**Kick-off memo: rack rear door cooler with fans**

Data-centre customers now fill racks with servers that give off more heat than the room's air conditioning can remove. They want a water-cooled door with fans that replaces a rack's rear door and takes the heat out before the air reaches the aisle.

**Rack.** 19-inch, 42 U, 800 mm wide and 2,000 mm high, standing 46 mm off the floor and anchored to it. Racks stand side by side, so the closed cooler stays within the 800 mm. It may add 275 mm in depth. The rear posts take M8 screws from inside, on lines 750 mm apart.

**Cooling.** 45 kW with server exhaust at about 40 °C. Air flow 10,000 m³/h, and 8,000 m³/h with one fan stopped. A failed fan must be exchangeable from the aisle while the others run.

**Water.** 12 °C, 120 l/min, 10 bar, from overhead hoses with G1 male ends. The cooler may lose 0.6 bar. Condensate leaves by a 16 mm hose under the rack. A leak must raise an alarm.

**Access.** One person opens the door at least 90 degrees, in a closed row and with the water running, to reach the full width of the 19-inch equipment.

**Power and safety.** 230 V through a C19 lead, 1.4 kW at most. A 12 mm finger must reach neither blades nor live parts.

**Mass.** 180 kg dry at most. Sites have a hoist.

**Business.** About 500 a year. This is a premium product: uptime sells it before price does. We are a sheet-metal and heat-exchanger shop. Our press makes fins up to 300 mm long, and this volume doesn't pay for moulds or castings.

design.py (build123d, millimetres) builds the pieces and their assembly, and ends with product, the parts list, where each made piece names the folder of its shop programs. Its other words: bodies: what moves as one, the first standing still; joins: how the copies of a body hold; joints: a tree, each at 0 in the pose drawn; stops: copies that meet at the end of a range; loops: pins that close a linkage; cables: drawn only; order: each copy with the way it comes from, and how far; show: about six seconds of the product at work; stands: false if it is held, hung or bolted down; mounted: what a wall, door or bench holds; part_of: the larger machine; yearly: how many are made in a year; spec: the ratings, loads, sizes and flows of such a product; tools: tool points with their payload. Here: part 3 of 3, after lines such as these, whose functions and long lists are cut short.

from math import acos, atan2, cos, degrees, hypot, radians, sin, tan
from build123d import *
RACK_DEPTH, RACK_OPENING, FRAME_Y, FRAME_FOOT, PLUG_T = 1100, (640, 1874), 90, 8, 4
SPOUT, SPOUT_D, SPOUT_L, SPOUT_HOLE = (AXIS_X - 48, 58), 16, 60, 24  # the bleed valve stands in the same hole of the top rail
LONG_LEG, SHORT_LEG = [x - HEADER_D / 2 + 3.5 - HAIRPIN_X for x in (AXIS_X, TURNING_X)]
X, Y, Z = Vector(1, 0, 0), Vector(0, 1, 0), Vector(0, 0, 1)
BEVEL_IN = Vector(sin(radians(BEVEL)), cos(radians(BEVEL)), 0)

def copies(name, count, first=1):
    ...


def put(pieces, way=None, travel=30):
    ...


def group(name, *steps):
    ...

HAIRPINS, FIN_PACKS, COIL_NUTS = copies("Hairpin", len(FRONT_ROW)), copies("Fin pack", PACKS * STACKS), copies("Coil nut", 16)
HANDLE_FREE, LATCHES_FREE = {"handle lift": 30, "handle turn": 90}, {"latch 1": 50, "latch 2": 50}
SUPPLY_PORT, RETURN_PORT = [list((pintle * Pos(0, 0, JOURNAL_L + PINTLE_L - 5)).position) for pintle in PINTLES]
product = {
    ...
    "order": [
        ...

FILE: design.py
        group("turning header", put("Turning header-1"), put("Bung-2", -Z), put("Vent bung-1", Z)),

        group("coil", put("Coil rail-1"), *[put(pack, Z) for pack in FIN_PACKS], put("Coil rail-2", Z),
              put("@left plate", -X), put("@right plate", X), put(copies("Casing screw", 4), -X), put(copies("Casing screw", 4, 5), X),
              put(HAIRPINS, -X, LONG_LEG), put("@turning header", X, 60), put("@headers", X),
              *[put(f"O-ring-{i}", Z if i < 3 else -Z) for i in (1, 2, 3, 4)]),
        group("pan", put("Pan-1"), put(copies("Pan end", 2), Z, 40), put("Spout-1", -Z), put(copies("Pan nut", 2), Y, 10)),
        *[group(f"stay {i}", put(f"Stay bracket-{i}"), *[put(copies("Bracket nut", 2, 2 * i - 1), Y)] * (i < 3), put([f"Stay sleeve-{i}", f"Stay bar-{i}"], way),
                put(f"Stay screw-{i}", way), put(f"Stay nut-{i}", -way), *[put(f"Stay boss-{i - 2}", way), put(f"Stay screw-{i + 4}", -way)] * (i > 2))
          for i, way in enumerate((-Z, Z, -Z, Z), 1)],
        group("door", put("Door skin-1"), put(["Bottom rail-1", "Top rail-1"], Y, 90),
              put(copies("Door leaf nut", 4), Y, 10), put(copies("Rail nut", 6), -Y, 10), put(copies("Bracket nut", 4, 5), Y, 10),
              put(copies("Plate stud", 8)[::2], Z), put(copies("Plate stud", 8)[1::2], -Z), put("Door grommet-1", -Y),
              put("Earth stud-2", Y), put("Earth washer-2", -Y), put("Earth nut-2", -Y), put("Earth stud-3", -Z), put("Earth washer-3", Z), put("Earth nut-3", Z),
              put(copies("Lifting eye", 2), Z, 80), put(copies("Eye washer", 2), -Z), put(copies("Eye nut", 2), -Z),
              {"put": ["@pan"], "path": [[0, 0, SPOUT_L + 2], [0, 90, 0]]}, put("@coil", Y, 90), put(copies("Coil screw", 10), -Y),
              put("@hinge plate 1", Z, 80), put("@hinge plate 2", -Z, 80), put(copies("Plate nut", 8)[::2], -Z, 80), put(copies("Plate nut", 8)[1::2], Z, 80),
              put("Bleed valve-1", Z, 80), put(copies("Keeper", 2), -Y), put(copies("Keeper screw", 4), -Y),
              put(["Handle dish-1", "Handle shaft-1", "Handle lever-1"], -Y, 50), put(copies("Handle screw", 2), Y, 90),
              put("Cam-1", Y, 60), put("Cam washer-1", Y, 60), put("Cam screw-1", Y, 60),
              put("Coil guard-1", Y), put(copies("Guard screw", 14), Y), put("Door grommet-2", Y), put("Module seal-1", -Y, 100),
              {"put": ["@riser"], "path": [[0, 0, -110], [100, 0, 0]]}),
        *[group(f"partition {i}", put(name), put(copies("Partition nut", 2, 2 * i - 1), Y, 10), put(f"Partition grommet-{i}", Z))
          for i, name in enumerate([*copies("Partition", 2), "Display partition-1"], 1)],
        group("module", put("Housing-1"), put("Bottom cap-1", -Z), put("Top cap-1", Z), put("Room grommet-1", X), put(copies("Fan stud", 16), -Y),
              put(copies("Module leaf nut", 4), -X), put(copies("Inlet nut", 2), -Z),
              put([*copies("Board standoff", 4), *copies("Cover standoff", 2), "Earth stud-1"], X, 40),
              put("Control board-1", -X), put(copies("Board screw", 4), -X), put(["Power supply-1", "Terminal block-1"], -X, 40),
              put(copies("Unit screw", 4), X), put("Mains inlet-1", Z, 40), put(copies("Inlet screw", 2), Z),
              put("Earth washer-1", -X), put("Earth nut-1", -X), put("Earth nut-5", -X),
              put("Alarm socket-1", Z), put("Alarm nut-1", -Z),
              put("Control cover-1", -X, 40), put(copies("Cover screw", 2), -X),
              put("Display-1", -Y), put(copies("Display nut", 2), Y, 130),
              *[put([f"Latch body-{i}", f"Latch lever-{i}"], -BEVEL_IN, 45) for i in (1, 2)], put(copies("Latch nut", 4), BEVEL_IN),
              put(copies("Grille", 4), Y, 130), *[put(f"@partition {i}", Y, 130) for i in (1, 2, 3)], put(copies("Face screw", 6), -Y),
              *[put([f"Fan-{i}", f"Impeller-{i}", f"Inlet guard-{i}"], Y, 130) for i in (1, 2, 3, 4)], put(copies("Fan nut", 16), Y, 130),
              {"put": copies("Fan plug", 4), "path": [[9, 0, 0], [0, 130, 0]]}),
        # the frame lies on its back, so that door and module lie on it until their hinges are in
        group("cooler", put("@frame"), {"put": ["@door"], "path": [[16, 0, 0], [0, -150, 0]]},
              put("@ports", Z, 120), put(copies("Port screw", 2), Z), put(copies("Foot screw", 2), -Z),
              put("@cowl", X, 50), put("Cowl screw-1", -Z), put("Cowl screw-2", Z), put("@sump", -Z), put(copies("Sump screw", 2), -Z),
              put("@stay 1", -Z, 40), put("@stay 2", Z, 40), put(copies("Bracket screw", 4), -Y), put("Stay screw-5", -Z), put("Stay screw-6", Z),
              put("@stay 3", -Y), put("@stay 4", -Y), put(copies("Bracket screw", 4, 5), -Y, 80),
              {"put": ["@module"], "path": [[16, -23, 0], [0, -130, 0]]}, *[put([f"Door leaf-{i}", f"Module leaf-{i}"], X, 150) for i in (1, 2)],
              put(copies("Door leaf screw", 4), -Y), put(copies("Module leaf screw", 4), X), put("Boss screw-1", -Z), put("Boss screw-2", Z)),
        # a hoist holds the cooler by its eyes until the screws are in
        put("Rack-1"), put("@cooler", -Y, 60), {"put": copies("Rack screw", 4), "path": [[0, 30, 0], [200, 0, 0], [0, RACK_DEPTH, 0]]},
        {"put": copies("Rack screw", 4, 5), "path": [[0, 30, 0], [-200, 0, 0], [0, RACK_DEPTH, 0]]},
    ],
    "show": [
        {"light": True, "move": {f"fan {i}": 1080 for i in (1, 2, 3, 4)}, "seconds": 2, "steady": True},
        {"move": {"handle lift": 30}, "seconds": 0.3}, {"move": {"handle turn": 90}, "seconds": 0.4},
        {"move": {"door": 100}, "seconds": 1.4}, {"move": {"door": 0}, "seconds": 1},
        {"move": {"handle turn": 0}, "seconds": 0.3}, {"move": {"handle lift": 0, **LATCHES_FREE}, "seconds": 0.3},
        {"move": {"door": 0, "module": 80}, "seconds": 1.2},
    ],
    "stands": False, "mounted": ["Rack-1"], "part_of": "server rack",  # the rack is anchored to the floor
    "spec": {
        "mates": [["Pintle-1", "G1"], ["Pintle-2", "G1"], ["Mains inlet-1", "C20"]],
        # the drained cooler is taken off with a hoist
        "swap": {"pull": [0, -1, 0], "grip": "Lifting eye-1", "tools": True, "undo": copies("Rack screw", 8)},
        "loads": [{"in": piece, "bar": 10} for piece in ("Header-1", "Hairpin-1", "Pintle-1", "Socket-1", "Foot-1")],
        "volts": 230, "watts": 1185,
        "air": {"in": [0, 1, 0], "watts": 50000, "rise": 17},  # the air falls by this much, and the water takes its heat
        "loop": {"of": "water", "lpm": 120, "bar": 10, "drop_bar": 0.54, "inlet": 12},
        # the riser carries the warm return, which stays above the dew point; the bore is that of each of the 24 hairpins
        "flows": [{"of": "water", "bar": 10, "in": SUPPLY_PORT, "out": RETURN_PORT, "bore": 10}],
    },
}
